Subject: Heavy six-axis arm for welding and handling

Hello,

We are a specialist robot builder, and we sell through regional dealers who install and service the machines. Their customers in car body plants need a floor-mounted six-axis industrial arm for large spot-welding guns and grippers. We plan 3,000 a year.

It must carry 210 kg at the tool flange, tool included, anywhere in its range. The wrist has to hold 1,200 N m about its roll and tilt axes and 600 N m about the tool's own axis. The wrist centre must reach 2,350 mm from the axis on which the arm turns, all round the base with no dead sector. We need 80°/s on the first three axes, 105°/s on the next two and 170°/s on the last, with a repeatability of ±0.5 mm. If the power fails, the load must stay where it is.

The complete arm may weigh 1,500 kg, and dealers move it with a fork truck whose forks are 100 x 45 mm. It goes on floor plates already in use, with eight M20 anchors at (±263.5, ±190) and (±190, ±263.5) mm from the centre. The tool face is ISO 9409-1-125-6-M10. Our existing cabinet feeds each motor with 200 V three-phase, up to 40 A continuously. Tools need 24 V at 5 A and eight signals at the forearm, and room along the arm for two 20 mm hoses. Body shops are dusty and wet, so IP54.

Arms do get driven past the end of their travel at full speed. A dealer should then have it working again with hand tools and small spares, not a new gearbox.

We cast and machine in-house. We can't grind gear teeth after hardening, and none of our milling machines takes a casting much over a metre long.

Regards

---

**Holding 210 kg nearly three metres out**

The load weighs 2,060 N. A wrist moment of 1,200 N m puts its centre 583 mm beyond the tilt axis, so the second axis, J2, will see a long lever.

I set J2 312 mm ahead of the turning axis and 670 mm up, with a lower arm of 1,075 mm. The forearm axis stands 225 mm off J3, and the wrist centre is 1,280 mm along it. With the lower arm 76° forward, the reach is 312 + 1,075 sin 76° + √(225² + 1,280²) = 2,655 mm.

In that pose the load acts 2.93 m from J2 and makes 6.0 kN m. I estimate that the arm's own weight adds about as much again. The cycloidal reducer that I drew at the shoulder is rated at 5.4 kN m, so J2 needs help. A counterweight giving 6.9 kN m on a 0.6 m lever would weigh 1,170 kg, which breaks the mass limit. Springs do the same job for far less mass.

A balancer can swings on trunnions 607 mm behind J2, and its rod pulls on a 221 mm crank on the lower arm. Three nested springs of 25, 20 and 15 mm wire give 81 N/mm together. They pull 14 kN with the arm upright and 32 kN fully forward, where the lever is 217 mm: 32 x 0.217 = 6.9 kN m. At full stretch they bear about 625 MPa and keep 44 mm before they are solid, so they must be shot-peened. J2 is left with about 5.1 kN m in that pose. With the arm some 30° forward, where the springs pull less and on a shorter lever, it is about 5.7.

J3 gets the motor and the 5.4 kN m reducer that I drew at J2. Its load is 2,060 N x 1.88 m = 3.9 kN m, plus roughly 1.5 for forearm and wrist. That is its rating, with nothing over.

The lower arm stands on one side only. A fork round both joints would need a second long limb where the motors stand, and the reducers' own main bearings take the tilting moment. J1's peak of 12.25 kN m passes mostly through J2's, which their maker has to confirm. Thirty M12 screws on a 244 mm circle join it to each reducer: 30 x 60 kN x 0.1 x 0.122 m = 22 kN m of grip, against a drive peak of 13.5. A hard crash may slip the joint, and the axis must then be zeroed again.

**Motors and ratios**

| Axis | Total ratio | Rated torque, N m | At the motor, N m | Motor gives, N m | Speed, °/s |
|---|---|---|---|---|---|
| J1 | 210 | 4,900 | 23 | 30 | 95 |
| J2, J3 | 231 | 5,400 | 23 | 30 | 90, 95 |
| J4 | 162 | 1,470 | 9 | 12 | 120 |
| J5 | 170 | 1,600 | 9 | 12 | 120 |
| J6 | 109 | 784 | 7 | 12 | 190 |

These are torques before friction. At 4,000 rpm even J2 could turn at 104°/s. At full reach I estimate 4,000 kg m² about J1, its rotor included, so its 12,250 N m peak gives 3.1 rad/s², and it reaches full speed in 0.54 s. Two motor sizes and five reducer sizes cover the arm as drawn; J2's larger reducer will be a sixth. All are bought. The reducers' flanges and ratios are made to order, and so are the larger motors' 45 N m brakes.

**Three drives down one forearm**

The wrist motors weigh 14 kg each. At the wrist they would add 412 N x 1.28 m = 0.53 kN m to J3, and their cables would have to follow every roll. I put them at the elbow, above J3's axis, and send the power forward through three concentric shafts: a 45/35 mm tube, a 30/22 mm tube and a 20 mm bar. Each runs in ball bearings, seated on it or on the hubs at its ends, and touches no other. No wire enters the wrist.

The bar sets the limit on speed. Pinned at its ends, 974 mm apart, it would whirl at about 2,540 rpm, and J6 needs 1,805.

The outer tube drives J4's hollow reducer. The middle one drives J5 through a 20:34 bevel pair. The bar drives J6 through a mitre pair, three spur gears and a second mitre pair. The gears are 16MnCr5, case-hardened. As their teeth can't be ground afterwards, each pair has 0.16 mm of backlash to cover the distortion. After J6's reducer that leaves about 1.6 arcmin, or 0.19 mm at 400 mm from the tool axis. Shims set the bevel pairs.

The tool flange is held by twelve M10 screws on a 106 mm circle: 12 x 45 kN x 0.1 x 0.053 m = 2.9 kN m, over J6's peak of 1.96.

**A full turn, and a crash at the end of it**

Fixed buffers would leave a dead sector. Two of them, 86 mm long and in line at 290 mm radius, already take 34° out of the circle. So a lug under the turret tips a pivoting dog of 450 HB wear steel from one buffer to the other, and J1 has its whole ±180°.

In a crash the gearbox has to stop the motor's rotor. With a folded arm the rotor holds most of the energy, so the buffer must start soft. With a long, loaded arm there is more energy, but less of the force goes through the gears. J1, and J2 going forward, therefore crush mild-steel cups 82 mm long, whose wall grows from 1.5 mm at the mouth to 4 mm at the foot. Behind J2 the balancer leaves too little room for a cup, so a tapered post of soft aluminium upsets instead. J3 flattens steel rings, and J5 meets rubber pads. All are held by hex-socket screws.

I estimate peaks of 21.8 kN m in J1's reducer and 25.0 in J2's. They should survive five times their rating, 24.5 and 27. J2's 7% in hand is too little for an estimate, but its larger reducer would allow 35. J5's 6 mm pads aren't shown to be enough: 210 kg at 583 mm and 120°/s bring 157 J, at least 26 kN on average. The load on its gears has to be worked out before release, and may call for a crushable buffer.

**Castings and plate**

Base, turret, lower arm and wrist housings are hollow and carry bearing seats, lugs and clamp bosses in many directions. At 3,000 a year sand casting in ductile iron suits them better than long welds that would have to be stress-relieved. Elbow housing and forearm are the bulkiest castings beyond the lower arm, and aluminium A356 saves about 60% of their weight. The two flat wrist covers are gravity die-cast.

The lower arm is about 1.4 m long and fits no mill. It is roughed on a router table, and its seats and bores are jig-ground. Three 90 mm openings support its core and are plugged later. Brackets and the other flat covers are laser-cut plate.

**Cables, hoses and lifting**

A fixed pipe of 90 mm bore runs up J1's axis, and some 550 mm of straight bundle, in the pipe and above it, takes the twist if it can turn in the sleeve of the pipe's cover, which moves with the turret. A sleeve that grips would leave only some 240 mm, so its fit must be settled. I use single fine-stranded cores for the motors, as a thick cable would not bear that. The harness loops round shoulder and elbow in clamps. A 58 mm bore conduit carries the tool's leads and hoses. The hoses join it at the turret, since the tool's opening in the pipe's cover is only 8 mm.

Four box-section pockets take the forks. Each is 130 x 60 mm inside, and the screw heads leave 114 mm of the width. The forks enter from the front, with the forearm raised, and must stop about 100 mm past the rear pocket, where the conduit hangs.

**Building and servicing it**

The order is base, J1 reducer, turret, J2 reducer and lower arm. The balancer is closed on a press and pinned in with the arm upright, where it pulls least. Elbow, forearm and shafts follow, then the wrist, built on a bench; coned couplings gather the shafts as it goes on. The connector panel closes last. Motors come off from outside, each greased space has its own plugs, and paired reamed marks on every axis let a dealer reset zero.

**Check against the brief**

- 210 kg anywhere: missed in two regions. With full load stretched out, J2 sees up to about 5.7 kN m in front and 6.3 over the back, against 5.4 rated. J3 is at its rating when stretched out, on a rough weight; if a sum of its parts gives more, J3 needs the larger reducer too. Before release J2 needs a 7 kN m reducer, a tenth over my estimate, which asks for larger seats in turret and lower arm, moves J2's forward buffer outward and adds mass; at the same ratio its motor holds the 6.3 kN m with 6,300 / 231 = 27 N m. Until then, duty there must be limited.
- Wrist moments: met, with 1,470 N m on roll, 1,600 on tilt and 784 about the tool.
- Reach: met, 2,655 mm. Full turn: met, ±180°.
- Speeds: met, 90, 120 and 190°/s at the slowest axis of each group. J2 can move its greatest load at that speed only briefly: 6,300 N m x 1.57 rad/s = 9.9 kW, from a 5.5 kW motor.
- Repeatability: to be tested.
- Power failure: met by calculation, even with the outer spring broken. About 8.4 kN m is then needed at full reach. The motor's usual 35 N m brake would hold 35 x 231 = 8.1 kN m, and could let the arm sink. J2's motor therefore has a 45 N m brake, which holds 45 x 231 = 10.4 kN m. It is 136 mm across instead of 124, which gives 35 x (136 / 124)³ = 46 N m in a frame of the same length. J1 and J3 have the same motor. The wrist's 12 N m brakes hold 1.9, 2.0 and 1.3 kN m, against 1.2, 1.2 and 0.6.
- Mass: to be confirmed. I estimate 1,265 kg with dress pack and pockets. A sum link by link gives nearer 1,370, and J2's larger reducer comes on top, so I will weigh the first one.
- Forks and floor anchors: met, with 114 x 60 mm clear and eight 24 mm holes on the given centres. Tool face: met in its sizes and in the fits of recess and rim. The general tolerance of ±0.3 mm on the recess wouldn't centre a tool, so the recess is cut to 80 H7 and the rim to 160 h8. The dowel hole's distance from the axis still has only that ±0.3 mm, which could keep a centred tool's dowel out, so its drawing needs a closer position before release.
- Supply: met continuously, 30 N m / 0.83 N m/A = 36 A of 40. J1's peak torque takes 12,250 / 210 / 0.83 = 70 A before friction, and the feed is planned for 88 A for a second, so the buyer has to be asked for the cabinet's peak current.
- Tool services: power and signals met, with about 0.4 V lost on the 24 V line. The conduit has room for both hoses from turret to elbow if each is at most 58 / 2 = 29 mm outside; whether 20 mm is their bore is still to be asked. From floor to turret their way is missed: they need a loop outside, which the model doesn't have. Its length over J1's full turn, its clamps and its clearance from the forks and the balancer have to be worked out.
- IP54: to be tested. The base is open below, and the seal that it needs on the floor plate isn't in the model yet.
- Crash without a new gearbox: to be tested, and with it whether a key still reaches the screw inside a crushed post. J2's rear post has little margin: 10% softer, and the arm touches the balancer. Each lot of cups and posts needs a sample crushed.

The aluminium castings need a T6 treatment from outside, and the turret's thick J1 motor pad should be sectioned on the first casting.

design.py (build123d, millimetres) builds the pieces and their assembly, and ends with product, the parts list, where each made piece names the folder of its shop programs. Its other words: bodies: what moves as one, the first standing still; joins: how the copies of a body hold; joints: a tree, each at 0 in the pose drawn; stops: copies that meet at the end of a range; loops: pins that close a linkage; couples: gears, screws, belts and cables; followers: pushed along until they touch; springs: their two ends; order: each copy with the way it comes from, and how far; show: about six seconds of the product at work; stands: false if it is held, hung or bolted down; mounted: what a wall, door or bench holds; pushed: stays until it is moved on; yearly: how many are made in a year; spec: the ratings, loads, sizes and flows of such a product; drives: what moves each axis; tools: tool points with their payload; harnesses: wires and cables with their ends, holds and runs, cut to length; tolerances: datums, sizes and fits that matter, by piece. Part 1 of 5:

FILE: design.py
from collections import namedtuple
from functools import cache
from math import acos, atan2, ceil, cos, degrees, hypot, pi, radians, sin, tan

from build123d import *


# ---------------------------------------------------------------- axes and pose
SHOULDER_X, SHOULDER_Z = -312, 670
ARM_LENGTH, ELBOW_OFFSET, FOREARM_LENGTH, FLANGE_LENGTH = 1075, 225, 1280, 235
LEAN, RISE, ROLLED, BENT = 35, 11, 78, 50  # lower arm back, forearm up, J4, J5

WORLD = Location()
ARM = Pos(SHOULDER_X, 0, SHOULDER_Z) * Rot(0, LEAN, 0)  # z from J2 to J3
ELBOW = ARM * Pos(0, 0, ARM_LENGTH) * Rot(0, RISE - LEAN, 0)  # on J3, the forearm toward -x
FORE = ELBOW * Pos(0, 0, ELBOW_OFFSET) * Rot(0, -90, 0)  # z along the forearm, x up
ROLL = FORE * Pos(0, 0, FOREARM_LENGTH) * Rot(0, 0, ROLLED)  # on the wrist centre, y along J5
BEND = ROLL * Rot(0, BENT, 0)  # z to the tool flange
FLIP = Rot(180, 0, 0)

# ---------------------------------------------------------------- bought units
Motor = namedtuple("Motor", "square length pilot circle shaft reach rotor cap key flange brake")
BIG_MOTOR = Motor(174, 255, 114.3, 200, 35, 70, 100, 130, (10, 8, 45), 16, 136)
WRIST_MOTOR = Motor(130, 212, 110, 145, 24, 46, 66, 116, (8, 7, 25), 18, 90)
MOTORS = {"Main": BIG_MOTOR, "Wrist": WRIST_MOTOR}
MOTOR_PILOT, MOTOR_COLLAR, CAP_LENGTH = 7, 8, 52

# Cycloidal reducers, from their back (z = 0) to the carrier's face; the case seats with its flange from "seat" to "top".
Reducer = namedtuple("Reducer", "width body flange seat top carrier bore")
J1_REDUCER = Reducer(115, 470, 560, 15, 45, 410, 142)
ARM_REDUCER = Reducer(110, 312, 360, 26, 50, 276, 50)  # J2 and J3
J4_REDUCER = Reducer(105, 202, 254, 10, 45, 168, 64)
J5_REDUCER = Reducer(82, 204, 254, 6, 20, 170, 32)
J6_REDUCER = Reducer(64, 164, 200, 10, 34, 136, 32)
CARRIER_PROUD, RACE_SHOULDER = 8, 2

BEARINGS = {"6004": (20, 42, 12), "6005": (25, 47, 12), "6006": (30, 55, 13), "6009": (45, 75, 16), "6202": (15, 35, 11), "6804": (20, 32, 7), "6816": (80, 100, 10),
            "6832": (160, 200, 20), "6902": (15, 28, 7), "6908": (40, 62, 12), "22207": (35, 72, 28)}  # bore, outside, width
PIPE_SEAL, TUBE_SEAL, WRIST_SEAL = (100, 120, 12), (45, 62, 8), (80, 100, 10)
SHAFT_SEALS = {"J4": (30, 47, 4), "J5": (20, 35, 4)}  # in these gears, on the next shaft inside: they part the elbow's grease from the wrist's
NEEDLE_CUP, NEEDLE_SEAL, ROD_BUSH, ROD_WIPER = (40, 47, 20), (40, 47, 4), (40, 50, 40), (40, 50, 7)
CORD, CORD_GROOVE = 2.5, (2, 3.4)  # O-rings on the pilots
CORD_RAMP, CORD_LEAD, SHORT_LEAD = 30, 2, 1.2  # the cone that leads an O-ring into its bore: angle, length, and length in a shallow seat
Thread = namedtuple("Thread", "pitch core clear head key spot")
CORD_SUNK = CORD_GROOVE[0] - CORD / 2
CARRIER_CORDS = {"J1": 380, "Arm": 210, "J4": 120, "J5": 159, "J6": 85}  # inside diameters of the O-rings in the carriers' faces
FOREARM_CORD, TURNED_GROOVE, SHIM = 170, 3.15, 0.5
PLUG, PLUG_LENGTH = 14, 8  # DIN 906 M14 x 1.5
NIPPLE, NIPPLE_LENGTH = 6, 6  # DIN 3405 M6
WASHERS = {8: (8.4, 16, 1.6), 12: (13, 24, 2.5)}  # ISO 7089; under the heads that bear on aluminium, which they load with 150 MPa
EndWasher = namedtuple("EndWasher", "bore d thick")  # hardened; it bridges a hub's bore clear of the shaft's end, and so clamps the hub
MITRE_WASHER, WRIST_WASHER, J1_WASHER = END_WASHERS = EndWasher(5.5, 20, 4), EndWasher(9, 30, 6), EndWasher(9, 44, 6)
THREADS = {4: Thread(0.7, 3.3, 4.5, 7, 3, 8), PLUG: Thread(1.5, 12.5, 0, 0, 7, 0),
           5: Thread(0.8, 4.2, 5.5, 8.5, 4, 10), 6: Thread(1, 5, 6.6, 10, 5, 11), 8: Thread(1.25, 6.8, 9, 13, 6, 15), 10: Thread(1.5, 8.5, 11, 16, 8, 18),
           12: Thread(1.75, 10.2, 13.5, 18, 10, 20), 16: Thread(2, 14, 17.5, 24, 14, 26), 20: Thread(2.5, 17.5, 22, 30, 17, 33), 24: Thread(3, 21, 26, 36, 19, 40)}
PLAY, GRIP = 0.04, 0.01  # of a spigot or a sliding hub; interference of a bearing ring that turns
CLOSE_PLAY = 0.02  # of the pilots of motors and reducers

# ---------------------------------------------------------------- base and J1
FOOT, FOOT_HEIGHT, ANCHOR_FAR, ANCHOR_NEAR, ANCHOR_WRENCH = 610, 30, 263.5, 190, 46
BASE_DECK, BASE_RIM = 185, 248
PANEL_X, PANEL_Z, PANEL_SIZE, PANEL_WINDOW, SHEET = 400, 105, (330, 180), (280, 120), 3
PANEL_SHEET, EARTH_AT = 6, (240, 240)
# Heavy-duty bulkhead housings, upright on the panel: sizes 24B and 10B, with the length of the cut-out and the pitch of the four M4.
HOUSINGS, SOCKET_WINDOW, SOCKET_SCREWS = {"Power socket": (113, 130), "Panel socket": (66, 83)}, 35, 32
SOCKETS = {"Power socket-1": 65, "Panel socket-1": 10, "Panel socket-2": 120}  # motors, encoders, tool
PANEL_CORD, PANEL_SCREWS = (292, 142, 22), (306, 160)  # the O-ring behind the panel runs outside the sockets' tapped holes, and inside the panel's own screws
# The base's two cable clamps sit on cast webs and face the window, so that a key reaches their screws with the panel off.
WEB_X, WEB, WEB_Y, WEB_CLAMPS, WEB_CLAMP_Z = 170, (84, 140, 16), (-57, 87), (-45, 75), 93
BOND_ON_PANEL, BOND_ON_WEB = (38, -40), (114, 53)  # earth screws
BATTERY_AT, BATTERY_BOX, BATTERY_FLANGE, BATTERY_CORD = (-82, 0), (84, 84, 70), (106, 128, 8), (95, 95, 13)
BOOT_SKIRT, BOOT_HEIGHT, BOOT_WALL, BOOT_NECK = 8, 18, 3, 8  # the boot covers the cable pipe, and turns with the turret
BOOT_SLEEVES = {"Arm": (0, -16, 30), "Dress pack": (24, 20, 8)}  # place and bore
CELL = (33, 61)  # IEC LR20
J1_BACK = BASE_DECK + J1_REDUCER.width
TABLE_Z = J1_BACK - J1_REDUCER.seat
TABLE_RADIUS, TABLE_TOP, DECK_Z, SHELF_Z, PIPE_BOSS_Z, J1_MOTOR_Z = 308, 322, 378, 386, 390, 402
J1_MODULE, J1_PINION_TEETH, J1_GEAR_TEETH = 3, 24, 84
J1_CENTRES = J1_MODULE * (J1_PINION_TEETH + J1_GEAR_TEETH) / 2
CENTRE_GEAR_Z, CENTRE_BEARING_Z = 316, 343
J1_DRAIN = 148  # from the axis
# J1's stop: a lug under the table tips a standing dog from one buffer to the other, and presses it on a degree past either end of the full turn.
# Nose and buffers lie on the same side of the pivot, which so takes 70 kN at most.
DOG_RADIUS, DOG_Z, DOG_THICK, DOG_SWING = 290, 72, 40, 19
DOG_LENGTH, DOG_NOSE, DOG_HUB, DOG_BUFFER = 186, 22, 36, 115
DOG_BORE, DOG_SOCKET, DOG_SUNK = 50, 40, 40
DOG_LUG, DOG_LUG_ENDS, DOG_LUG_ROOT = 44, (-56, 34), 120  # behind each buffer: thickness, corners below and above the buffer's axis, and where it starts inside the dog
DOG_RIB, DOG_RIB_Z, DOG_RIB_GAP = (320, 50), 75, 5  # ties both lugs to the wall: its size, its middle over the pivot, and its distance from the dog
TABLE_LUG_X, TABLE_LUG_THICK, TABLE_LUG_DEPTH = 284, 52, 68
TABLE_LUG_FLANK = [(16, TABLE_Z - TABLE_LUG_DEPTH + 4, 4), (62, TABLE_Z - 29, -30), (56, TABLE_Z + 11, 8), (46, TABLE_TOP - 4, 8)]  # y, z; it leans less than the dog, and flares into the rim
TABLE_LUG = [*TABLE_LUG_FLANK, *((-y, z, r) for y, z, r in TABLE_LUG_FLANK[::-1])]
LUG_POCKET, LUG_POCKET_DEPTH = [(30, TABLE_Z + 13, 10), (-30, TABLE_Z + 13, 10), (0, TABLE_Z - 19, 10)], 16  # y, z; in the lug's outer face

# ---------------------------------------------------------------- shoulder and elbow: faces along y, the same at both
MOTOR_Y, WALL_Y, REDUCER_Y, RING_Y = -36, -68, -86, -138
SEAT_Y, CARRIER_Y = REDUCER_Y - ARM_REDUCER.seat, REDUCER_Y - ARM_REDUCER.width
ARM_INNER_Y, ARM_PARTING_Y, TROUGH_Y, ARM_OUTER_Y, ARM_BOSS_Y = -152, -205, -224, -272, -280
INPUT_HOLE, PINION_HOLE = 90, 70  # behind the motors of J2 and J3, and of the wrist

# ---------------------------------------------------------------- balancer
TRUNNION_X, TRUNNION_Z, BALANCER_Y = 295, 684, -220
CRANK, CRANK_FACE, FORK_PAD_Y = (220, 18), -274, -199  # on the lower arm; the faces under the pin's cap and under the spacer
CHEEK, CHEEK_GAP = 28, 152  # thickness of the turret's cheeks, and their distance from the can's axis
CAP_SUNK, CAP_SPOTS = 4, (144, 96)  # spot faces under the trunnion pins' caps
CHEEK_Y = BALANCER_Y - CHEEK_GAP - CHEEK
CAN_RADIUS, CAN_BORE, CAN_FLANGE, CAN_MOUTH, CAN_END, CAN_VENT = 138, 244, 148, -262, 356, 110
LID, LID_SEAT, LID_SPIGOT, LID_HUB = 28, 248, 8, (72, 82)
ROD_D, ROD_LENGTH, ROD_LEAD_IN, ROD_FLATS = 40, 622, 1.5, (36, 3, 21)  # flats for a spanner: across, from, to
STUD, STUD_LENGTH = 24, 60  # class 10.9, drawn up to 150 kN, so that the springs' pull swings its stress by 8 MPa each way
EYE_RADIUS, EYE_NECK, EYE_WIDTH, FORK_GAP = 48, 72, 36, 44
# Wire, outside, active coils, free length; closed and ground ends, hands in turn. At full stretch they bear 625 MPa, under 45% of the wire's strength,
# and keep 44 mm, a fifth of the stroke, before they are solid; with the arm upright they bear 250 to 300 MPa.
SPRINGS = {"Outer spring": (25, 236, 11, 786), "Middle spring": (20, 180, 14, 741), "Inner spring": (15, 134, 18.5, 719)}
SPRING_GUIDES = {name: outside - 2 * wire - 2 for name, (wire, outside, *_) in SPRINGS.items()}  # the spigots in their ends
SPRING_CUP, SPRING_FLOORS = 239, dict(zip(SPRINGS, (-12, -12, -6)))  # the lid's recess, and where each stands in it
SPRING_STEPS = dict(zip(SPRINGS, (26, 20, 14)))  # where each stands on the seat
ROD_SOCKET = 18  # in the spring seat
CRANK_AT = (ARM * Pos(CRANK[0], BALANCER_Y, CRANK[1])).position
DRAWN_OUT = hypot(TRUNNION_X - CRANK_AT.X, TRUNNION_Z - CRANK_AT.Z)
CAN = Pos(TRUNNION_X, BALANCER_Y, TRUNNION_Z) * Rot(0, degrees(atan2(TRUNNION_X - CRANK_AT.X, TRUNNION_Z - CRANK_AT.Z)), 0)  # z to the rear
EYE = CAN * Pos(0, 0, -DRAWN_OUT)
SPRING_SEAT_Z = EYE_NECK + ROD_LENGTH - ROD_SOCKET
SPRING_LENGTHS = {name: SPRING_SEAT_Z + step - DRAWN_OUT - CAN_MOUTH - SPRING_FLOORS[name] for name, step in SPRING_STEPS.items()}

# ---------------------------------------------------------------- outlines of the castings
# Each is a belt laid anticlockwise round circles (x, y, radius); a negative radius is a hollow.
SHOULDER_RING, SHOULDER_HOLES, ELBOW_RING, ELBOW_HOLES = 232, 212, 214, 196
SHOULDER_WALL = [(SHOULDER_X, SHOULDER_Z, SHOULDER_RING), (-345, 358, -80), (-236, 318, 14), (-110, 318, 14)]
FAR_CHEEK = [(SHOULDER_X, SHOULDER_Z, 190), (-370, 365, -110), (-235, 322, 12), (215, 322, 12), (330, 500, -80), (TRUNNION_X - 5, 700, 84), (70, 905, -120), (-45, 785, 36)]
NEAR_CHEEK = [(-45, 558, 18), (-80, 478, -15), (-138, 444, 16), (-138, 360, 16), (218, 360, 16), (335, 505, -95), (TRUNNION_X, TRUNNION_Z, 60)]
CHEEK_WINDOWS = [[(-60, 394, 28), (60, 394, 28), (42, 490, 38), (-42, 490, 38)], [(5, 650, 25), (135, 650, 25), (135, 700, 25), (5, 665, 25)]]
SHELF = [(-378, 360, 14), (-280, 312, 12), (-160, 308, 12), (-160, SHELF_Z - 12, 12), (-380, SHELF_Z - 12, 12)]  # y, z
GUSSET = [(-60, 372, 6), (120, 372, 6), (-54, 594, 12)]  # y, z; its back is rooted in the floor of the groove behind the ring
ARM_OUTLINE = [(0, 0, 186), (*CRANK, 56), (330, 340, -252), (370, 760, -290), (0, ARM_LENGTH, 178), (400, 560, 596)]
TROUGH = [(0, 0, 146), (245, 360, -255), (290, 730, -300), (0, ARM_LENGTH, 142), (-528, 760, -400), (-528, 360, -400)]
ARM_ROOM = [(-140, 245, 30), (32, 245, 30), (34, 835, 30), (-140, 835, 30)]
ARM_LOBES = [([(-157, 124, 11), (0, 0, -177), (104, 172, 16), (20, 270, 24), (-144, 270, 24)], 42), ([(92, 186, 13), (166, 110, 12)], 82),
             ([(-142, 810, 24), (30, 810, 24), (84, 896, 11), (0, ARM_LENGTH, -177), (-152, 946, 11)], 42)]  # the hollow runs on toward the hubs, so deep
ARM_WALL, ARM_PORTS, ARM_PORT = 14, [(-55, 400), (-55, 580), (-55, 760)], 90  # core holes on the inner side
FORK_ROOM = [(*CRANK, EYE_RADIUS + 6), (186, -150, 24), (330, -40, 20), (260, 190, 30)]
ARM_BOSSES = [(-154, 876), (47, 876), (28, 372), (-168, 372)]
BRIDGE_BOSSES = [(24, 628), (-170, 628)]
CRANK_BOSS, FLANK_HOLES = (163, 15), [(85.5, 821), (81, 793), (79.5, 749), (79, 656), (79, 618)]
HUB_CIRCLE, HUB_PITCH, HUB_DISH, SHOULDER_PHASE, ELBOW_PHASE = 244, 11, 103, 60, 28
ELBOW_WALL = [(0, 0, ELBOW_RING), (-82, 216, -12), (-112, 332, 18), (-242, 332, 18), (-170, 0, 82)]
GEARBOX_BACK, GEARBOX_FRONT, GEARBOX_MOUTH, NOSE_RECESS = 92, 262, 150, 20
GEARBOX = [(102, -106, 28), (102, 106, 28), (0, 8, 126), (-116, 48, 20), (-116, -48, 20), (0, -8, 126)]  # up, y

# ---------------------------------------------------------------- stops
STOP_PAD, STOP_SCREWS = (56, 40, 9), [(-19, 0), (19, 0)]  # J5 meets its pads at 126
# J1 and J2 end on buffers that a crash crushes, and that are then renewed. A folded or empty arm, whose reducer has to stop the motor with most of
# the buffer's force, comes to rest on the soft nose; only a long, loaded arm, which takes that force itself, reaches the strong foot
# J1, and J2 going forward, fold a mild steel cup whose wall thins toward its mouth. A rubber cap takes a light touch
BUFFER_D, BUFFER_BORE, BUFFER_LENGTH, BUFFER_FLOOR, BUFFER_CAP = 40, 32, 82, 4, 4
BUFFER_FOOT, BUFFER_CONES = 26, [(36, 50), (35, BUFFER_LENGTH)]
BUFFER_HEIGHT = BUFFER_LENGTH + BUFFER_CAP
# Going back, J2 has little room before the balancer, and upsets a post of soft aluminium
POST_D, POST_NOSE, POST_BORE, POST_LENGTH, POST_FLOOR = 42, 25, 15, 74, 29
POST_FOOT, POST_CONES = 36, [(POST_NOSE, 58), (POST_NOSE, POST_LENGTH)]
STOP_BLOCK, BLOCK_SUNK, LUG_DRAFT = (45, 40, 33.5), 6, 1.2
BLOCK_LEAD, CUP_LEAD = 9.5, 6  # block and cup are met just past the range, so that the arm comes to rest before the balancer stops it
# Leaning back, the arm's buffer meets a block on the turret; leaning forward, a lug on the crank meets the turret's buffer.
Stop = namedtuple("Stop", "radius angle y facing setback")  # about J2; the turret's lug stands so far behind that radius
BACK_STOP, FORWARD_STOP = STOPS = Stop(305, 31, -114, 1, STOP_BLOCK[2] - BLOCK_LEAD), Stop(255, 92, -118, -1, 60)
# Outlines of the lugs, along that radius and across it
BACK_LUG, BACK_LUG_ROOT = [(285, -88, 3), (302, -50, 22), (325, -27, 3), (285, -27, 3)], [(200, -95, 12), (286, -95, 12), (312, -75, 12), (322, -30, 8), (218, -30, 8)]
FORWARD_LUG, CRANK_LUG = [(205, 63, 3), (273, 63, 3), (250, 104, 10), (171, 131, 5)], [(239, 4, 4), (271, 4, 4), (244, 46, 16)]
J2_BACK, J2_FORWARD, OVERRUN = 60, 76, 2
J3_FOLDED, J3_OPEN = -79, 170  # the forearm against the square to the lower arm
# J3 ends on flat buffers in the gap between elbow and arm: steel rings that a rib on the arm flattens at 55 to 90 kN over 24 mm. They take 1.7 kJ, and J3 brings 0.9.
# Their feet bear on a boss of the elbow with 150 MPa at most
FLAT_BUFFER, FLAT_BORE, FLAT_THICK, FLAT_FOOT, FLAT_STAND, FLAT_SCREW = 58, 28, 12, 54, 47, 12
FLAT_RADIUS, FLAT_ANGLES = 212, (161, 121)  # of the rings' middles: folded, open

# ---------------------------------------------------------------- forearm and wrist
J4_SEAT = 915
FOREARM_SKIN = [(122, GEARBOX_FRONT), (121, 288, 3), (93, 290, 6), (84, 340, 150), (74, 600, 900), (73, 770, 60), (78, 792, 20), (75, 808, 12),
                (84, 832, 50), (126, 872, 16), (128, J4_SEAT)]  # radius, z, blend
FOREARM_ROOM = [(90, J4_SEAT - 12), (88, 872, 20), (62, 815, 40), (62, 600), (72, 300, 14), (27, 296, 3)]
ROOT_FLANGE, ROOT_LAND, WRIST_LAND = 24, 190, 134  # the flanges are faced for the screws' heads, outside these diameters
FOREARM_SPIGOT, FOREARM_PADS, FOREARM_PAD_X, PLATE_BOSSES, PLATE_Y = 10, (570, 735), 88, (370, 520), 100
WRIST_MODULE, PINION_TEETH = 2, {"J4": 30, "J5": 30, "J6": 24}
GEAR_TEETH = {"J4": 60, "J5": 60, "J6": 46}
GEAR_Z = {"J4": 200, "J5": 160, "J6": 106}
END_FLOAT = 0.5  # of the stack of gears and bearings between the gearbox's back wall and the forearm
MOTOR_ANGLE = {"J4": -47.2, "J5": 47.2, "J6": 180}
DRIVE_SHAFTS = {"J4": (45, 35, 218, 951), "J5": (30, 22, 177, 1054), "J6": (20, 0, 108, 1082)}  # outside, bore, from, to
# Involute splines of 20 degrees, by their major diameter: the module, and the width of the relief in which the hob runs out.
# At peak torque no flank bears more than 35 MPa
SPLINES = {15: (0.5, 6), 20: (0.8, 9), 30: (0.6, 8), 45: (1, 10)}
DRIVE_SPLINES, LEAD_IN = {"J4": (16, 26), "J5": (12, 30), "J6": (37, 24)}, 2  # lengths at the elbow and at the wrist
RELIEF_CORNER = 4  # the long shafts' reliefs are rounded
MITRE_SPLINE, WHEEL_SPLINE, STUB_SPLINE = (15, 12.5), (20, 14), (20, 14)  # major diameter, length
WRIST_ROOT = J4_SEAT - J4_REDUCER.seat + J4_REDUCER.width - FOREARM_LENGTH
WRIST_FLANGE, WRIST_FLANGE_THICK, NECK, NECK_CORE, HEAD_RADIUS, HEAD_ROOM, PAD_Z = 98, 19, (92, 124), 73, 64, 56, -158
J5_FACE, CARTRIDGE_Y = 66, -76
J5_BACK = J5_FACE + J5_REDUCER.width
J5_RING, J5_RING_FROM, J5_RING_TO = 126, 88, J5_BACK - J5_REDUCER.top
CASE_Y, CASE_FLOOR_Y, CASE_RIM_Y, SPUR_Y, COVER = -68, -102, -138, -110, 12
SPUR_TEETH = 27
CROSS_Z = 2 * WRIST_MODULE * SPUR_TEETH
TOOL_PLATE = 18
J6_BACK = FLANGE_LENGTH - TOOL_PLATE - J6_REDUCER.width
J6_SEAT = J6_BACK + J6_REDUCER.seat
GEAR_CASE = [(0, 0, 74), (18, CROSS_Z + 10, 44), (-18, CROSS_Z + 10, 44)]
GEAR_ROOM = [(0, 0, 54), (0, CROSS_Z, 42)]
COVER_CORD = [(x, y, r + 4.5) for x, y, r in GEAR_ROOM]  # middle line of the gear cover's O-ring
BRIDGE = [(0, CROSS_Z, 38), (96, 150, 8), (101, J6_SEAT - 3, 3), (-101, J6_SEAT - 3, 3), (-96, 150, 8)]
COVER_DOWELS = [(-65, 22), (57, 88)]
CARTRIDGE_BOSS = (16, 12)  # diameter and height, round the two screws of the outer cartridge that lie beside the bridge's flanks
Bevel = namedtuple("Bevel", "module teeth mate face hub back")  # back: from the apex to the hub's end
MITRE, J5_PINION, J5_WHEEL = Bevel(3, 18, 18, 10, 26, 42), Bevel(3, 20, 34, 14, 46, 60), Bevel(3, 34, 20, 14, 40, 60)
BACKLASH = 0.16  # of every pair; it covers the quench. The shop has no gear grinder, so the hardened flanks are only polished


def spline_teeth(d):
    return round(d / SPLINES[d][0]) - 2


def spline_bore(d):
    """The minor diameter of a splined hub."""
    return d - 3 * SPLINES[d][0]


def spline_relief(d, length, end=0):
    """The groove behind a spline that starts at z = 0, or that runs up to a shaft's far end: diameter, start and width."""
    module, width = SPLINES[d]
    return d - 4.5 * module - 0.1, end - length - width if end else length, width


# ---------------------------------------------------------------- turned pieces
# Steps (diameter, z at which it ends), outside and inside, from z = 0 up; mouth: the chamfer at the top of the bore;
# cones: (diameter, z) through which the outside tapers on from its last step.
Turned = namedtuple("Turned", "outside inside mouth cones", defaults=[0.5, ()])
CABLE_PIPE, PIPE_CORD_Z = Turned([(100 - PLAY, 23), (138, 31), (100, 235)], [(90, 235)]), 14
CENTRE_GEAR = Turned([(J1_MODULE * (J1_GEAR_TEETH + 2), 25), (170, 27), (160 + 3 * GRIP, 47)], [(140, 4), (108, 22), (144, 47)])
J1_PINION = Turned([(56, 48), (J1_MODULE * (J1_PINION_TEETH + 2), 79)], [(35, 64), (48, 79)])
PINIONS = {a: Turned([(hub, end - 22), (WRIST_MODULE * (PINION_TEETH[a] + 2), end)], [(WRIST_MOTOR.shaft, 40), (34, end)]) for a, hub, end in (("J4", 46, 121), ("J5", 46, 81), ("J6", 41, 43))}
GEAR_TIP = {a: WRIST_MODULE * (teeth + 2) for a, teeth in GEAR_TEETH.items()}
GEARS = {"J4": Turned([(GEAR_TIP["J4"], 20), (70, 49), (54, 52)], [(55 - 2 * GRIP, 13), (SHAFT_SEALS["J4"][1], 17.5), (spline_bore(45), 34), (45 + PLAY, 52)]),
         "J5": Turned([(GEAR_TIP["J5"], 20), (54, 38), (36, 40)], [(42 - 2 * GRIP, 12), (SHAFT_SEALS["J5"][1], 16.5), (spline_bore(30), 29), (30 + PLAY, 40)]),
         "J6": Turned([(25 + GRIP, 12), (30, 16), (GEAR_TIP["J6"], 36), (42, 51), (26, 54)], [(spline_bore(20), 39), (20 + PLAY, 54)])}
SET_SCREW_Z = {a: GEARS[a].inside[-2][1] + SPLINES[shaft[0]][1] / 2 for a, shaft in DRIVE_SHAFTS.items()}  # its tip stands in the spline's relief
SEAL_CARRIER, SEAL_CORD_Z = Turned([(J4_REDUCER.body - PLAY, 12)], [(50, 2), (TUBE_SEAL[1], 10), (184, 12)]), 5
SEAL_CARRIER_Z = J4_SEAT - J4_REDUCER.seat - SEAL_CARRIER.outside[0][1] - END_FLOAT
PINION_CARTRIDGE = Turned([(104, 10 - SHIM), (76 - PLAY, 60), (68, 202)], [(64, 56), (62, 82), (56, 190), (62, 202)])  # its nose keeps 2.5 off the cored neck
CARTRIDGE_SEAT = WRIST_ROOT + 18
J5_SHANK = Turned([(40 + GRIP, 224)], [(28 - GRIP, 49), (25, 153), (32 - GRIP, 161), (32 + PLAY, 224)])
# The sleeves whose coned mouths gather the long shafts. J5's is shrunk on, and grips with five times the peak torque; J6's is splined to its stub.
COUPLINGS = {"J5": Turned([(54, 56)], [(40 - PLAY, 26), (spline_bore(30), 56)], LEAD_IN), "J6": Turned([(30, 56)], [(23, 10), (spline_bore(20), 56)], LEAD_IN)}
COUPLING_Z = {"J5": 198, "J6": 162}
CIRCLIP = (37.5, 192, 1.85)  # groove for DIN 471 40: diameter, z, width
J6_STUB = Turned([(15 - PLAY, 15), (15 + GRIP, 25), (18.5, 128), (20 + GRIP, 136), (23 + 3 * GRIP, 146), (20 - PLAY, 171)], [])
BEVEL_SEAT, WHEEL_SEAT = 24, 37  # from a bevel gear's apex to the end of its shaft
# The mitre's screw clamps gear, inner rings and spacer against the shaft's shoulder; the outer rings keep 0.1 of end float.
BEARING_SPACER, CROSS_SPAN = Turned([(20, 38)], [(15.2, 38)]), 49
CROSS_CARTRIDGE, CROSS_CORD_Z = Turned([(60 - PLAY, 34 + SHIM), (80 + 2 * GRIP, 60)], [(35, 11), (30, CROSS_SPAN - 0.1), (35, 60)]), 25
CROSS_SHAFT = Turned([(15 - PLAY, 15), (15 + GRIP, 78), (20, 86), (WRIST_MODULE * (SPUR_TEETH + 2), 106)], [])
IDLER = Turned([(WRIST_MODULE * (SPUR_TEETH + 2), 20)], [(30, 4), (35 - 2 * GRIP, 20)])
IDLER_PIN = Turned([(20, 4), (15 + GRIP, 15), (15 - PLAY, 28)], [])
IDLER_BOSS, IDLER_BOSS_Y = 22, SPUR_Y - 15
IDLER_SEAL, IDLER_SUNK = (6.7, 10, 1), 6  # a bonded washer, as the pin's screw leads into the grease
TOOL_FLANGE = Turned([(J6_REDUCER.bore - PLAY, 5), (160, 5 + TOOL_PLATE)], [(0, 15), (80, 5 + TOOL_PLATE)])  # ISO 9409-1-125-6-M10
TOOL_CIRCLE, FLANGE_DOWEL = 125, (-60, 0)
DOWEL_SLOT, DOWEL_SLOT_DEPTH = [(FLANGE_DOWEL[0] + x, 0, 4) for x in (-1, 1)], 9  # the pilot centres the flange, and the dowel only clocks it
PIN_CAP = 10
TRUNNION_PIN = Turned([(90, PIN_CAP), (45 - PLAY, PIN_CAP + CHEEK - CAP_SUNK + 3), (NEEDLE_CUP[0] - PLAY, 58)], [])
CRANK_PIN = Turned([(90, PIN_CAP), (44 - PLAY, 50), (35 - GRIP, 84), (28 - PLAY, 107)], [])
PIN_SPACER = Turned([(43, 7)], [(35.2, 7)])
SPRING_SEAT = Turned([*((SPRING_GUIDES[name], SPRING_STEPS[name]) for name in reversed(SPRINGS)), (232, 38)], [(ROD_D + PLAY, ROD_SOCKET), (22, 38)])
SPRING_SLEEVE = Turned([(96, 180)], [(ROD_D - 0.1, 180)])  # keeps the slender inner spring from buckling
STOP_BUFFER = Turned([(BUFFER_D, BUFFER_FOOT)], [(0, BUFFER_FLOOR), (BUFFER_BORE, BUFFER_LENGTH)], cones=BUFFER_CONES)
BACK_BUFFER = Turned([(POST_D, POST_FOOT)], [(0, POST_FLOOR), (POST_BORE, POST_LENGTH)], cones=POST_CONES)
DOG_PIN = Turned([(60, 8), (DOG_BORE - 0.2, 9 + DOG_THICK), (DOG_SOCKET - PLAY, 8 + DOG_THICK + DOG_SUNK)], [])

# ---------------------------------------------------------------- covers, clamps and brackets
ARM_COVER, ARM_COVER_AT = (164, 198), (-70, 461)
LINER, LINER_LENGTH, SADDLE_FOOT, SADDLE_SCREWS = 42, 46, 27, 80
LINERS = {"Large liner": (30, range(1, 3)), "Small liner": (23, range(3, 10)), "Tool liner": (8, range(10, 11))}  # bore, and the clamps that it lies in
CONDUIT, CONDUIT_BORE, CONDUIT_HEIGHT, CONDUIT_RING, CONDUIT_SCREWS = 77, 58, 75, 128, 56
# A fork runs through the two pockets on each side of the turret, so that the robot's weight lies between the forks.
POCKET, POCKET_CORNER, POCKET_LENGTH, POCKET_WINDOW, POCKET_X, POCKET_Z = (150, 80, 10), 16, 112, (80, 36, 16), (-95, 163), 426
FAR_POCKET_X, POCKET_BOSS_X, POCKET_PLATE, POCKET_PLATE_Y = 135, 62, 20, 308
BRIDGE_PLATE, BRIDGE_AT = (236, 82, 8), (-76, 604)
HARNESS_PLATE, HARNESS_PLATE_AT = (150, 110, 8), (-88, 524)
JUNCTION_PLATE, JUNCTION_Z, JUNCTION_BOX = (220, 280, 6), 442, (150, 120, 70)  # the box stands between the plate's two screws
JUNCTION_EAR, JUNCTION_WALL, JUNCTION_LID = 20, 4, 8
BRACKET, RING_SHEET, HARNESS_STAND, RING_STAND = 6, 8, 92, 75  # thicknesses of the elbow's brackets, and how far they stand off
RING_LEAN = 20  # eases the conduit's bend when J3 opens


# ================================================================ places
def near(y, x=0, z=0):
    """A place whose z points to -y; its x and y are the link's x and z."""
    return Pos(x, y, z) * Rot(90, 0, 0)


def far(y, x=0, z=0):
    return Pos(x, y, z) * Rot(-90, 0, 0)


def up(z, turn=0):
    return Pos(0, 0, z) * Rot(0, 0, turn)


def radial(radius, angle, z=0):
    """A place on a cylinder about z; its z points outward and its y along the cylinder."""
    return up(z, angle) * Pos(radius, 0, 0) * Plane.YZ.location


def polar(radius, angle):
    return radius * cos(radians(angle)), radius * sin(radians(angle))


def circle(d, count, start=0):
    return [polar(d / 2, start + 360 * k / count) for k in range(count)]


def corners(w, h):
    return [(w / 2, -h / 2), (w / 2, h / 2), (-w / 2, h / 2), (-w / 2, -h / 2)]


def oblong(w, h, r, x=0, y=0):
    return [(x + a, y + b, r) for a, b in corners(w - 2 * r, h - 2 * r)]


def meshed(phase, teeth, toward, mate, back):
    """How far a mate is turned to mesh; toward and back are the ways to the pitch point, from each gear."""
    return back + 180 / mate - (phase - toward) * teeth / mate


def keyed(d, z, key):
    """A key on a shaft of diameter d, half sunk, on its +x side."""
    return Pos(d / 2 - key[1] / 2, 0, z) * Rot(0, 90, 0)


def stop_frame(stop, y):
    """On the turret: x along a stop's radius, z toward the arm."""
    return near(y, SHOULDER_X, SHOULDER_Z) * up(0, stop.angle)


def striker_frame(stop, y):
    """On the lower arm: x where that radius lies when the stop is met, z toward the turret."""
    return far(y) * up(0, -stop.angle - stop.facing * ((J2_BACK if stop is BACK_STOP else J2_FORWARD) + OVERRUN))


def centres(axis):
    return WRIST_MODULE * (PINION_TEETH[axis] + GEAR_TEETH[axis]) / 2


WRIST_AXES = ("J4", "J5", "J6")
REDUCER_AT = {"J1": up(J1_BACK) * FLIP, "J2": near(REDUCER_Y, SHOULDER_X, SHOULDER_Z), "J3": ELBOW * near(REDUCER_Y),
              "J4": FORE * up(J4_SEAT - J4_REDUCER.seat), "J5": BEND * near(J5_BACK), "J6": BEND * up(J6_BACK)}
CARRIER_AT = {**REDUCER_AT, "J2": ARM * near(REDUCER_Y) * up(0, SHOULDER_PHASE), "J3": ARM * near(REDUCER_Y, 0, ARM_LENGTH) * up(0, ELBOW_PHASE),
              "J4": REDUCER_AT["J4"] * up(0, ROLLED), "J5": ROLL * near(J5_BACK)}
MOTOR_AT = {"J1": Pos(0, J1_CENTRES, J1_MOTOR_Z) * Rot(0, 180, 0), "J2": near(MOTOR_Y, SHOULDER_X, SHOULDER_Z) * up(0, 90), "J3": ELBOW * near(MOTOR_Y) * up(0, 180),
            **{a: FORE * Pos(*polar(centres(a), MOTOR_ANGLE[a]), GEARBOX_BACK) * up(0, 90 * (a == "J6")) for a in WRIST_AXES}}
ROTOR_AT = {**MOTOR_AT, "J1": MOTOR_AT["J1"] * up(0, 180 / J1_PINION_TEETH),
            **{a: MOTOR_AT[a] * up(0, meshed(ROLLED, GEAR_TEETH[a], MOTOR_ANGLE[a], PINION_TEETH[a], MOTOR_ANGLE[a] + 180) - 90 * (a == "J6")) for a in WRIST_AXES}}
SHAFTS = FORE * up(0, ROLLED)
IDLER_PHASE = meshed(90 + BENT, SPUR_TEETH, 90, SPUR_TEETH, 270)
OUTER_PHASE = meshed(IDLER_PHASE, SPUR_TEETH, 90, SPUR_TEETH, 270)
CROSS_AT = {"inner cross shaft": ROLL * near(0) * up(0, 90), "outer cross shaft": BEND * near(0, 0, CROSS_Z) * up(0, OUTER_PHASE)}
CARTRIDGE_AT = {"wrist": ROLL * near(0), "hand": BEND * near(0, 0, CROSS_Z)}
CARTRIDGE_SCREWS = circle(70, 4, 45)
IDLER_AT = BEND * near(SPUR_Y, 0, CROSS_Z / 2)
J6_APEX = BEND * up(CROSS_Z, meshed(OUTER_PHASE, MITRE.teeth, 90, MITRE.teeth, 270))
J5_APEX, NECK_APEX = ROLL * far(0), ROLL * FLIP
PIPE_AT = up(BASE_DECK - CABLE_PIPE.outside[0][1])
PANEL = Pos(PANEL_X, 0, PANEL_Z) * Plane.YZ.location
HARNESS_BRACKET = ELBOW * near(RING_Y, -196, 296) * up(0, 35)
RING_BRACKET = ELBOW * near(RING_Y, -264, 232) * up(0, 38)
POCKET_AT = [*(near(CHEEK_Y, x, POCKET_Z) for x in POCKET_X), *(radial(POCKET_PLATE_Y + POCKET_PLATE, 90, POCKET_Z) * Pos(x, 0) for x in (-FAR_POCKET_X, FAR_POCKET_X))]
STOP_AT = [stop_frame(stop, stop.y) * Pos(stop.radius, -stop.facing * stop.setback) * Rot(-90 * stop.facing, 0, 0) for stop in STOPS]
PAD_AT = [ROLL * radial(NECK[0] / 2, a, PAD_Z) for a in (0, 180)]
DOG_AT = radial(DOG_RADIUS, 180, DOG_Z)
DOG_BUFFER_AT = [DOG_AT * up(END_FLOAT + DOG_THICK / 2, way * DOG_SWING) * Pos(-way * (DOG_NOSE + BUFFER_HEIGHT), DOG_BUFFER) * Rot(0, 90 * way, 0) for way in (1, -1)]
BUFFERS = [*(("base", "Base-1", at) for at in DOG_BUFFER_AT), ("turret", "Turret-1", STOP_AT[1])]
POST_AT = ARM * striker_frame(BACK_STOP, BACK_STOP.y) * far(-POST_LENGTH, BACK_STOP.radius) * Rot(LUG_DRAFT, 0, 0)
FLAT_AT = [up(0, angle) * Pos(FLAT_RADIUS, -way * FLAT_STAND) * up(0, 90 * way) for angle, way in zip(FLAT_ANGLES, (1, -1))]  # on the elbow's side, x from foot to nose
WEBS = Pos(WEB_X, 0, 0) * Plane.YZ.location
BONDS = {"Connector panel-1": PANEL * Pos(*BOND_ON_PANEL) * FLIP, "Base-1": WEBS * Pos(*BOND_ON_WEB)}
PIN_AT = [near(CHEEK_Y + CAP_SUNK, TRUNNION_X, TRUNNION_Z), far(2 * BALANCER_Y - CHEEK_Y - CAP_SUNK, TRUNNION_X, TRUNNION_Z), ARM * near(CRANK_FACE, *CRANK)]
EYE_NIPPLE = radial(EYE_RADIUS, 180, EYE_WIDTH / 2)

# Clamps: body, what they are screwed to, and the place of their foot; the bundle runs along its y.
SADDLES = [("base", "Base-1", WEBS * Pos(WEB_CLAMPS[0], WEB_CLAMP_Z) * up(0, 90)),
           ("turret", "Turret-1", far(WALL_Y + CHEEK, 0, 735) * up(0, 180)),  # high over the pipe: J1's twist has 550 of straight bundle
           ("turret", "Turret-1", far(WALL_Y + CHEEK, 125, 585)),
           ("turret", "Turret-1", Pos(-15, -195, SHELF_Z) * up(0, 180)),
           ("turret", "Harness plate-1", far(CHEEK_Y + CHEEK + HARNESS_PLATE[2], -130, HARNESS_PLATE_AT[1]) * up(0, 90)),
           ("lower arm", "Lower arm-1", ARM * near(TROUGH_Y, -66, 265)),
           ("lower arm", "Lower arm-1", ARM * near(TROUGH_Y, -66, 790)),
           ("elbow", "Harness bracket-1", HARNESS_BRACKET * up(HARNESS_STAND)),
           ("elbow", "Elbow housing-1", ELBOW * Pos(-190, 20, 354)),
           ("base", "Base-1", WEBS * Pos(WEB_CLAMPS[1], WEB_CLAMP_Z) * up(0, 90))]
CONDUIT_CLAMPS = [("turret", "Turret-1", Pos(175, 40, DECK_Z) * up(0, -90)),
                  ("turret", "Fork pocket-2", Pos(POCKET_X[1] + 12, -478, POCKET_Z + POCKET[1] / 2) * up(0, 90)),
                  ("turret", "Fork pocket-1", Pos(POCKET_X[0] + 12, -478, POCKET_Z + POCKET[1] / 2) * up(0, 90)),
                  ("lower arm", "Bridge plate-1", ARM * near(ARM_BOSS_Y - BRIDGE_PLATE[2], -92, BRIDGE_AT[1]) * up(0, -12)),
                  ("elbow", "Ring bracket-1", RING_BRACKET * Rot(-RING_LEAN, 0, 0) * far(0, 0, RING_STAND))]

# Inlet and outlet for the grease of each reducer and the gearbox: body, piece, place
GREASE_PLUGS = [("turret", "Turret-1", Pos(140, 125, DECK_Z), 30), ("turret", "Turret-1", Pos(-160, 110, DECK_Z), 30),  # J1: inlet, vent
                ("base", "Base-1", radial(268, 90, BASE_DECK - 11), 268 - J1_DRAIN),  # and drain, under the reducer
                ("lower arm", "Lower arm-1", ARM * near(TROUGH_Y + 8, 12, 70), 20), ("turret", "Turret-1", far(WALL_Y + CHEEK, SHOULDER_X, SHOULDER_Z - 130), 44),  # J2
                ("lower arm", "Lower arm-1", ARM * near(TROUGH_Y + 8, 4, ARM_LENGTH + 70), 20), ("elbow", "Elbow housing-1", ELBOW * far(WALL_Y, 130, -20), 16),  # J3
                ("elbow", "Elbow housing-1", ELBOW * Pos(-135, -85, 354), 20), ("elbow", "Elbow housing-1", ELBOW * far(133, -215, 285), 22),  # gearbox
                *(("elbow", "J4 reducer case-1", REDUCER_AT["J4"] * radial(J4_REDUCER.flange / 2 - 4, a, 61), 38) for a in (-45, 135)),  # J4
                ("hand", "J5 cover-1", BEND * far(J5_BACK + 16), 12), ("hand", "Gear cover-1", BEND * near(CASE_RIM_Y - COVER, 0, -30), COVER),  # J5
                ("hand", "Tilting housing-1", BEND * near(0, 0, CROSS_Z) * radial(BRIDGE[0][2], -130) * Pos(-35, 0), 33),  # J6: in through the mitres' room,
                ("hand", "J6 reducer case-1", REDUCER_AT["J6"] * radial(J6_REDUCER.flange / 2, 0, 22), 32)]  # out through the reducer's case

# Every copy: piece -> [(body, place), ...]
PLACES = {
    "Base": [("base", WORLD)], "Turret": [("turret", WORLD)], "Lower arm": [("lower arm", ARM)], "Elbow housing": [("elbow", ELBOW)],
    "Forearm": [("elbow", FORE)], "Wrist body": [("wrist", ROLL)], "Tilting housing": [("hand", BEND)],
    "Gear cover": [("hand", BEND * near(CASE_RIM_Y))], "J5 cover": [("hand", BEND * far(J5_BACK - J5_REDUCER.seat))],
    "Tool flange": [("flange", BEND * up(FLANGE_LENGTH - TOOL_FLANGE.outside[-1][1]))],
    # base
    "Connector panel": [("base", PANEL)], "Panel O ring": [("base", PANEL * up(-CORD_SUNK))], "Bond washer": [("base", at) for at in BONDS.values()],
    **{housing: [("base", PANEL * Pos(x, 0, PANEL_SHEET)) for copy, x in SOCKETS.items() if copy.startswith(housing)] for housing in HOUSINGS},
    "Battery box": [("base", PANEL * Pos(*BATTERY_AT, PANEL_SHEET))], "Battery lid": [("base", PANEL * Pos(*BATTERY_AT, PANEL_SHEET + 4))],
    "Battery O ring": [("base", PANEL * Pos(*BATTERY_AT, PANEL_SHEET + z + CORD_SUNK)) for z in (0, 4)],
    "Earth washer": [("base", Pos(*EARTH_AT, FOOT_HEIGHT))],
    "Battery cell": [("base", PANEL * Pos(*BATTERY_AT, PANEL_SHEET + 4 - CELL[1]) * Pos(*at)) for at in corners(36, 36)],
    "Cable pipe": [("base", PIPE_AT)], "Pipe O ring": [("base", PIPE_AT * up(PIPE_CORD_Z))], "Pipe seal": [("turret", up(PIPE_BOSS_Z - BOOT_SKIRT) * FLIP)],
    "Pipe grommet": [("base", PIPE_AT * FLIP)], "Pipe boot": [("turret", up(PIPE_BOSS_Z))],
    "Centre gear": [("J1 centre gear", up(CENTRE_GEAR_Z))], "J1 pinion": [("J1 rotor", ROTOR_AT["J1"] * up(MOTOR_COLLAR))],
    # reducers
    "J1 reducer case": [("turret", REDUCER_AT["J1"])], "J1 reducer carrier": [("base", CARRIER_AT["J1"])], "J1 reducer input": [("J1 centre gear", REDUCER_AT["J1"])],
    "Arm reducer case": [("turret", REDUCER_AT["J2"]), ("elbow", REDUCER_AT["J3"])],
    "Arm reducer carrier": [("lower arm", CARRIER_AT[a]) for a in ("J2", "J3")], "Arm reducer input": [(f"{a} rotor", ROTOR_AT[a]) for a in ("J2", "J3")],
    "J4 reducer case": [("elbow", REDUCER_AT["J4"])], "J4 reducer carrier": [("wrist", CARRIER_AT["J4"])], "J4 reducer input": [("J4 shaft", CARRIER_AT["J4"])],
    "J5 reducer case": [("hand", REDUCER_AT["J5"])], "J5 reducer carrier": [("wrist", CARRIER_AT["J5"])], "J5 reducer input": [("J5 input", J5_APEX)],
    "J6 reducer case": [("hand", REDUCER_AT["J6"])], "J6 reducer carrier": [("flange", CARRIER_AT["J6"])], "J6 reducer input": [("J6 input", J6_APEX)],
    # motors
    **{f"Main motor {part}": [(body, MOTOR_AT[a]) for a, body in (("J1", "turret"), ("J2", "turret"), ("J3", "elbow"))] for part in ("stator", "brake", "encoder", "cap")},
    **{f"Wrist motor {part}": [("elbow", MOTOR_AT[a]) for a in WRIST_AXES] for part in ("stator", "brake", "encoder", "cap")},
    "Main motor rotor": [(f"{a} rotor", ROTOR_AT[a]) for a in ("J1", "J2", "J3")], "Wrist motor rotor": [(f"{a} rotor", ROTOR_AT[a]) for a in WRIST_AXES],
    "Key 10x8": [(f"{a} rotor", ROTOR_AT[a] * keyed(BIG_MOTOR.shaft, (MOTOR_COLLAR + BIG_MOTOR.reach) / 2, BIG_MOTOR.key)) for a in ("J1", "J2", "J3")],
    "Key 8x7": [(f"{a} rotor", ROTOR_AT[a] * keyed(WRIST_MOTOR.shaft, (MOTOR_COLLAR + WRIST_MOTOR.reach) / 2, WRIST_MOTOR.key)) for a in WRIST_AXES],
    "End washer 44": [("J1 rotor", ROTOR_AT["J1"] * up(MOTOR_COLLAR + J1_PINION.inside[0][1]))],
    "End washer 30": [*((f"{a} rotor", ROTOR_AT[a] * up(MOTOR_COLLAR + PINIONS[a].inside[0][1])) for a in WRIST_AXES), ("J5 input", J5_APEX * up(WHEEL_SEAT - 1 - WRIST_WASHER.thick))],
    # balancer
    "Balancer can": [("balancer", CAN)], "Balancer lid": [("balancer", CAN * up(CAN_MOUTH))], "Balancer cover": [("balancer", CAN * up(CAN_END))],
    "Rod wiper": [("balancer", CAN * up(CAN_MOUTH - LID + ROD_WIPER[2]) * FLIP)], "Rod bush": [("balancer", CAN * up(CAN_MOUTH + z)) for z in (10 - LID, LID_HUB[1] - ROD_BUSH[2])],
    "Balancer rod": [("balancer rod", EYE * up(EYE_NECK))], "Rod eye": [("balancer rod", EYE * near(EYE_WIDTH / 2))],
    "Rod stud": [("balancer rod", EYE * up(EYE_NECK + STUD_LENGTH / 2))], "Spring seat": [("balancer rod", EYE * up(SPRING_SEAT_Z))],
    **{name: [("balancer", CAN * up(CAN_MOUTH + floor))] for name, floor in SPRING_FLOORS.items()},
    "Spring sleeve": [("balancer rod", EYE * up(SPRING_SEAT_Z) * FLIP)],
    "Needle bearing": [("balancer", CAN * side(0) * up(CAN_FLANGE - NEEDLE_SEAL[2] - NEEDLE_CUP[2])) for side in (near, far)],
    "Needle seal": [("balancer", CAN * side(0) * up(CAN_FLANGE - NEEDLE_SEAL[2])) for side in (near, far)],
    "Grease nipple": [*(("turret", at * up(PIN_CAP)) for at in PIN_AT[:2]), ("balancer rod", EYE * near(EYE_WIDTH / 2) * EYE_NIPPLE)],
    "Trunnion pin": [("turret", at * up(PIN_CAP) * FLIP) for at in PIN_AT[:2]], "Crank pin": [("lower arm", PIN_AT[2] * up(PIN_CAP) * FLIP)],
    "Pin spacer": [("lower arm", EYE * far(BEARINGS["22207"][2] / 2))],
    # wrist drive
    **{f"{a} pinion": [(f"{a} rotor", ROTOR_AT[a] * up(MOTOR_COLLAR))] for a in WRIST_AXES},
    **{f"{a} gear": [(f"{a} shaft", SHAFTS * up(GEAR_Z[a]))] for a in WRIST_AXES},
    **{f"{a} drive shaft": [(f"{a} shaft", SHAFTS * up(DRIVE_SHAFTS[a][2]))] for a in WRIST_AXES},
    "Set screw": [(f"{a} shaft", SHAFTS * far(spline_relief(DRIVE_SHAFTS[a][0], 0)[0] / 2 + 10, 0, GEAR_Z[a] + SET_SCREW_Z[a])) for a in WRIST_AXES],
    **{f"{a} gear seal": [(f"{a} shaft", FORE * up(GEAR_Z[a] + GEARS[a].inside[1][1] - width))] for a, (_, _, width) in SHAFT_SEALS.items()},
    **{f"{a} coupling": [(f"{a} shaft", NECK_APEX * up(z))] for a, z in COUPLING_Z.items()},
    "Pinion cartridge": [("wrist", ROLL * up(CARTRIDGE_SEAT - SHIM - PINION_CARTRIDGE.outside[0][1]))], "Pinion shim": [("wrist", ROLL * up(CARTRIDGE_SEAT - SHIM))],
    "J5 bevel pinion": [("J5 shaft", NECK_APEX)], "J5 bevel wheel": [("J5 input", J5_APEX)], "Circlip": [("J5 shaft", NECK_APEX * up(CIRCLIP[1]))],
    "J6 stub shaft": [("J6 shaft", NECK_APEX * up(BEVEL_SEAT))],
    "Mitre gear": [("J6 shaft", NECK_APEX), *CROSS_AT.items(), ("J6 input", J6_APEX)],
    "Cross cartridge": [(body, at * up(MITRE.back)) for body, at in CARTRIDGE_AT.items()],
    "Cross shim": [(body, at * up(-CARTRIDGE_Y)) for body, at in CARTRIDGE_AT.items()],
    "Bearing spacer": [(body, at * up(MITRE.back + BEARINGS["6202"][2])) for body, at in CROSS_AT.items()],
    "Cartridge O ring": [(body, at * up(MITRE.back + CROSS_CORD_Z)) for body, at in CARTRIDGE_AT.items()],
    "Sealing washer": [("wrist", CARTRIDGE_AT["wrist"] * Pos(*at, -CASE_FLOOR_Y)) for at in CARTRIDGE_SCREWS],
    "Cross shaft gear": [(body, at * up(BEVEL_SEAT)) for body, at in CROSS_AT.items()],
    "Idler gear": [("idler", IDLER_AT * up(0, IDLER_PHASE))], "Idler pin": [("hand", IDLER_AT)],
    "Tube seal": [("elbow", FORE * up(GEARBOX_FRONT - FOREARM_SPIGOT + 26) * FLIP), ("elbow", FORE * up(SEAL_CARRIER_Z + SEAL_CARRIER.inside[0][1]))],
    "Seal carrier": [("elbow", FORE * up(SEAL_CARRIER_Z))], "Forearm O ring": [("elbow", FORE * up(GEARBOX_FRONT - CORD_SUNK))],
    "Cover O ring": [("hand", BEND * near(CASE_RIM_Y - CORD_SUNK))], "Wrist seal": [("hand", BEND * near(CASE_FLOOR_Y + 23))],
    "Cover dowel": [("hand", BEND * near(CASE_RIM_Y + 10, *at)) for at in COVER_DOWELS],
    "Flange dowel": [("flange", BEND * Pos(*FLANGE_DOWEL, FLANGE_LENGTH - TOOL_PLATE - 8))],
    # outside
    "Stop plate": [("wrist", at) for at in PAD_AT], "Stop block": [("turret", STOP_AT[0])], "Back buffer": [("lower arm", POST_AT)],
    "Stop buffer": [(body, at) for body, _, at in BUFFERS], "Buffer cap": [(body, at * up(BUFFER_LENGTH)) for body, _, at in BUFFERS],
    "Stop dog": [("J1 dog", DOG_AT * up(END_FLOAT, DOG_SWING))], "Dog pin": [("base", DOG_AT * up(DOG_PIN.outside[1][1]) * FLIP)],
    "Elbow buffer": [("elbow", ELBOW * near(RING_Y) * at) for at in FLAT_AT],
    "Port cap": [("lower arm", ARM * far(ARM_INNER_Y, *port)) for port in ARM_PORTS],
    "Grease plug": [(body, at) for body, _, at, _ in GREASE_PLUGS],
    "Arm cover": [("lower arm", ARM * near(ARM_OUTER_Y, *ARM_COVER_AT))], "Bridge plate": [("lower arm", ARM * near(ARM_BOSS_Y, *BRIDGE_AT))],
    "Harness plate": [("turret", far(CHEEK_Y + CHEEK, *HARNESS_PLATE_AT))], "Harness bracket": [("elbow", HARNESS_BRACKET)], "Ring bracket": [("elbow", RING_BRACKET)],
    "Pocket plate": [("turret", radial(POCKET_PLATE_Y, 90, POCKET_Z))],
    "Fork pocket": [("turret", at * Pos(POCKET_LENGTH / 2, 0, POCKET[0] / 2) * Rot(0, -90, 0)) for at in POCKET_AT],
    "Saddle clamp": [(body, at) for body, _, at in SADDLES],
    **{piece: [SADDLES[n - 1][::2] for n in clamps] for piece, (_, clamps) in LINERS.items()},
    "Conduit clamp": [(body, at) for body, _, at in CONDUIT_CLAMPS],
    "Junction plate": [("elbow", FORE * far(PLATE_Y, 0, JUNCTION_Z))], "Junction box": [("elbow", FORE * far(PLATE_Y + JUNCTION_PLATE[2], 0, JUNCTION_Z + 3))],
}
PLACES["Stop pad"] = [(body, at * up(SHEET)) for body, at in PLACES["Stop plate"]]
PLACES["Junction lid"] = [(body, at * up(JUNCTION_BOX[2] - JUNCTION_LID)) for body, at in PLACES["Junction box"]]
PLACES["End washer 20"] = [(body, at * up(BEVEL_SEAT - 1 - MITRE_WASHER.thick)) for body, at in PLACES["Mitre gear"]]
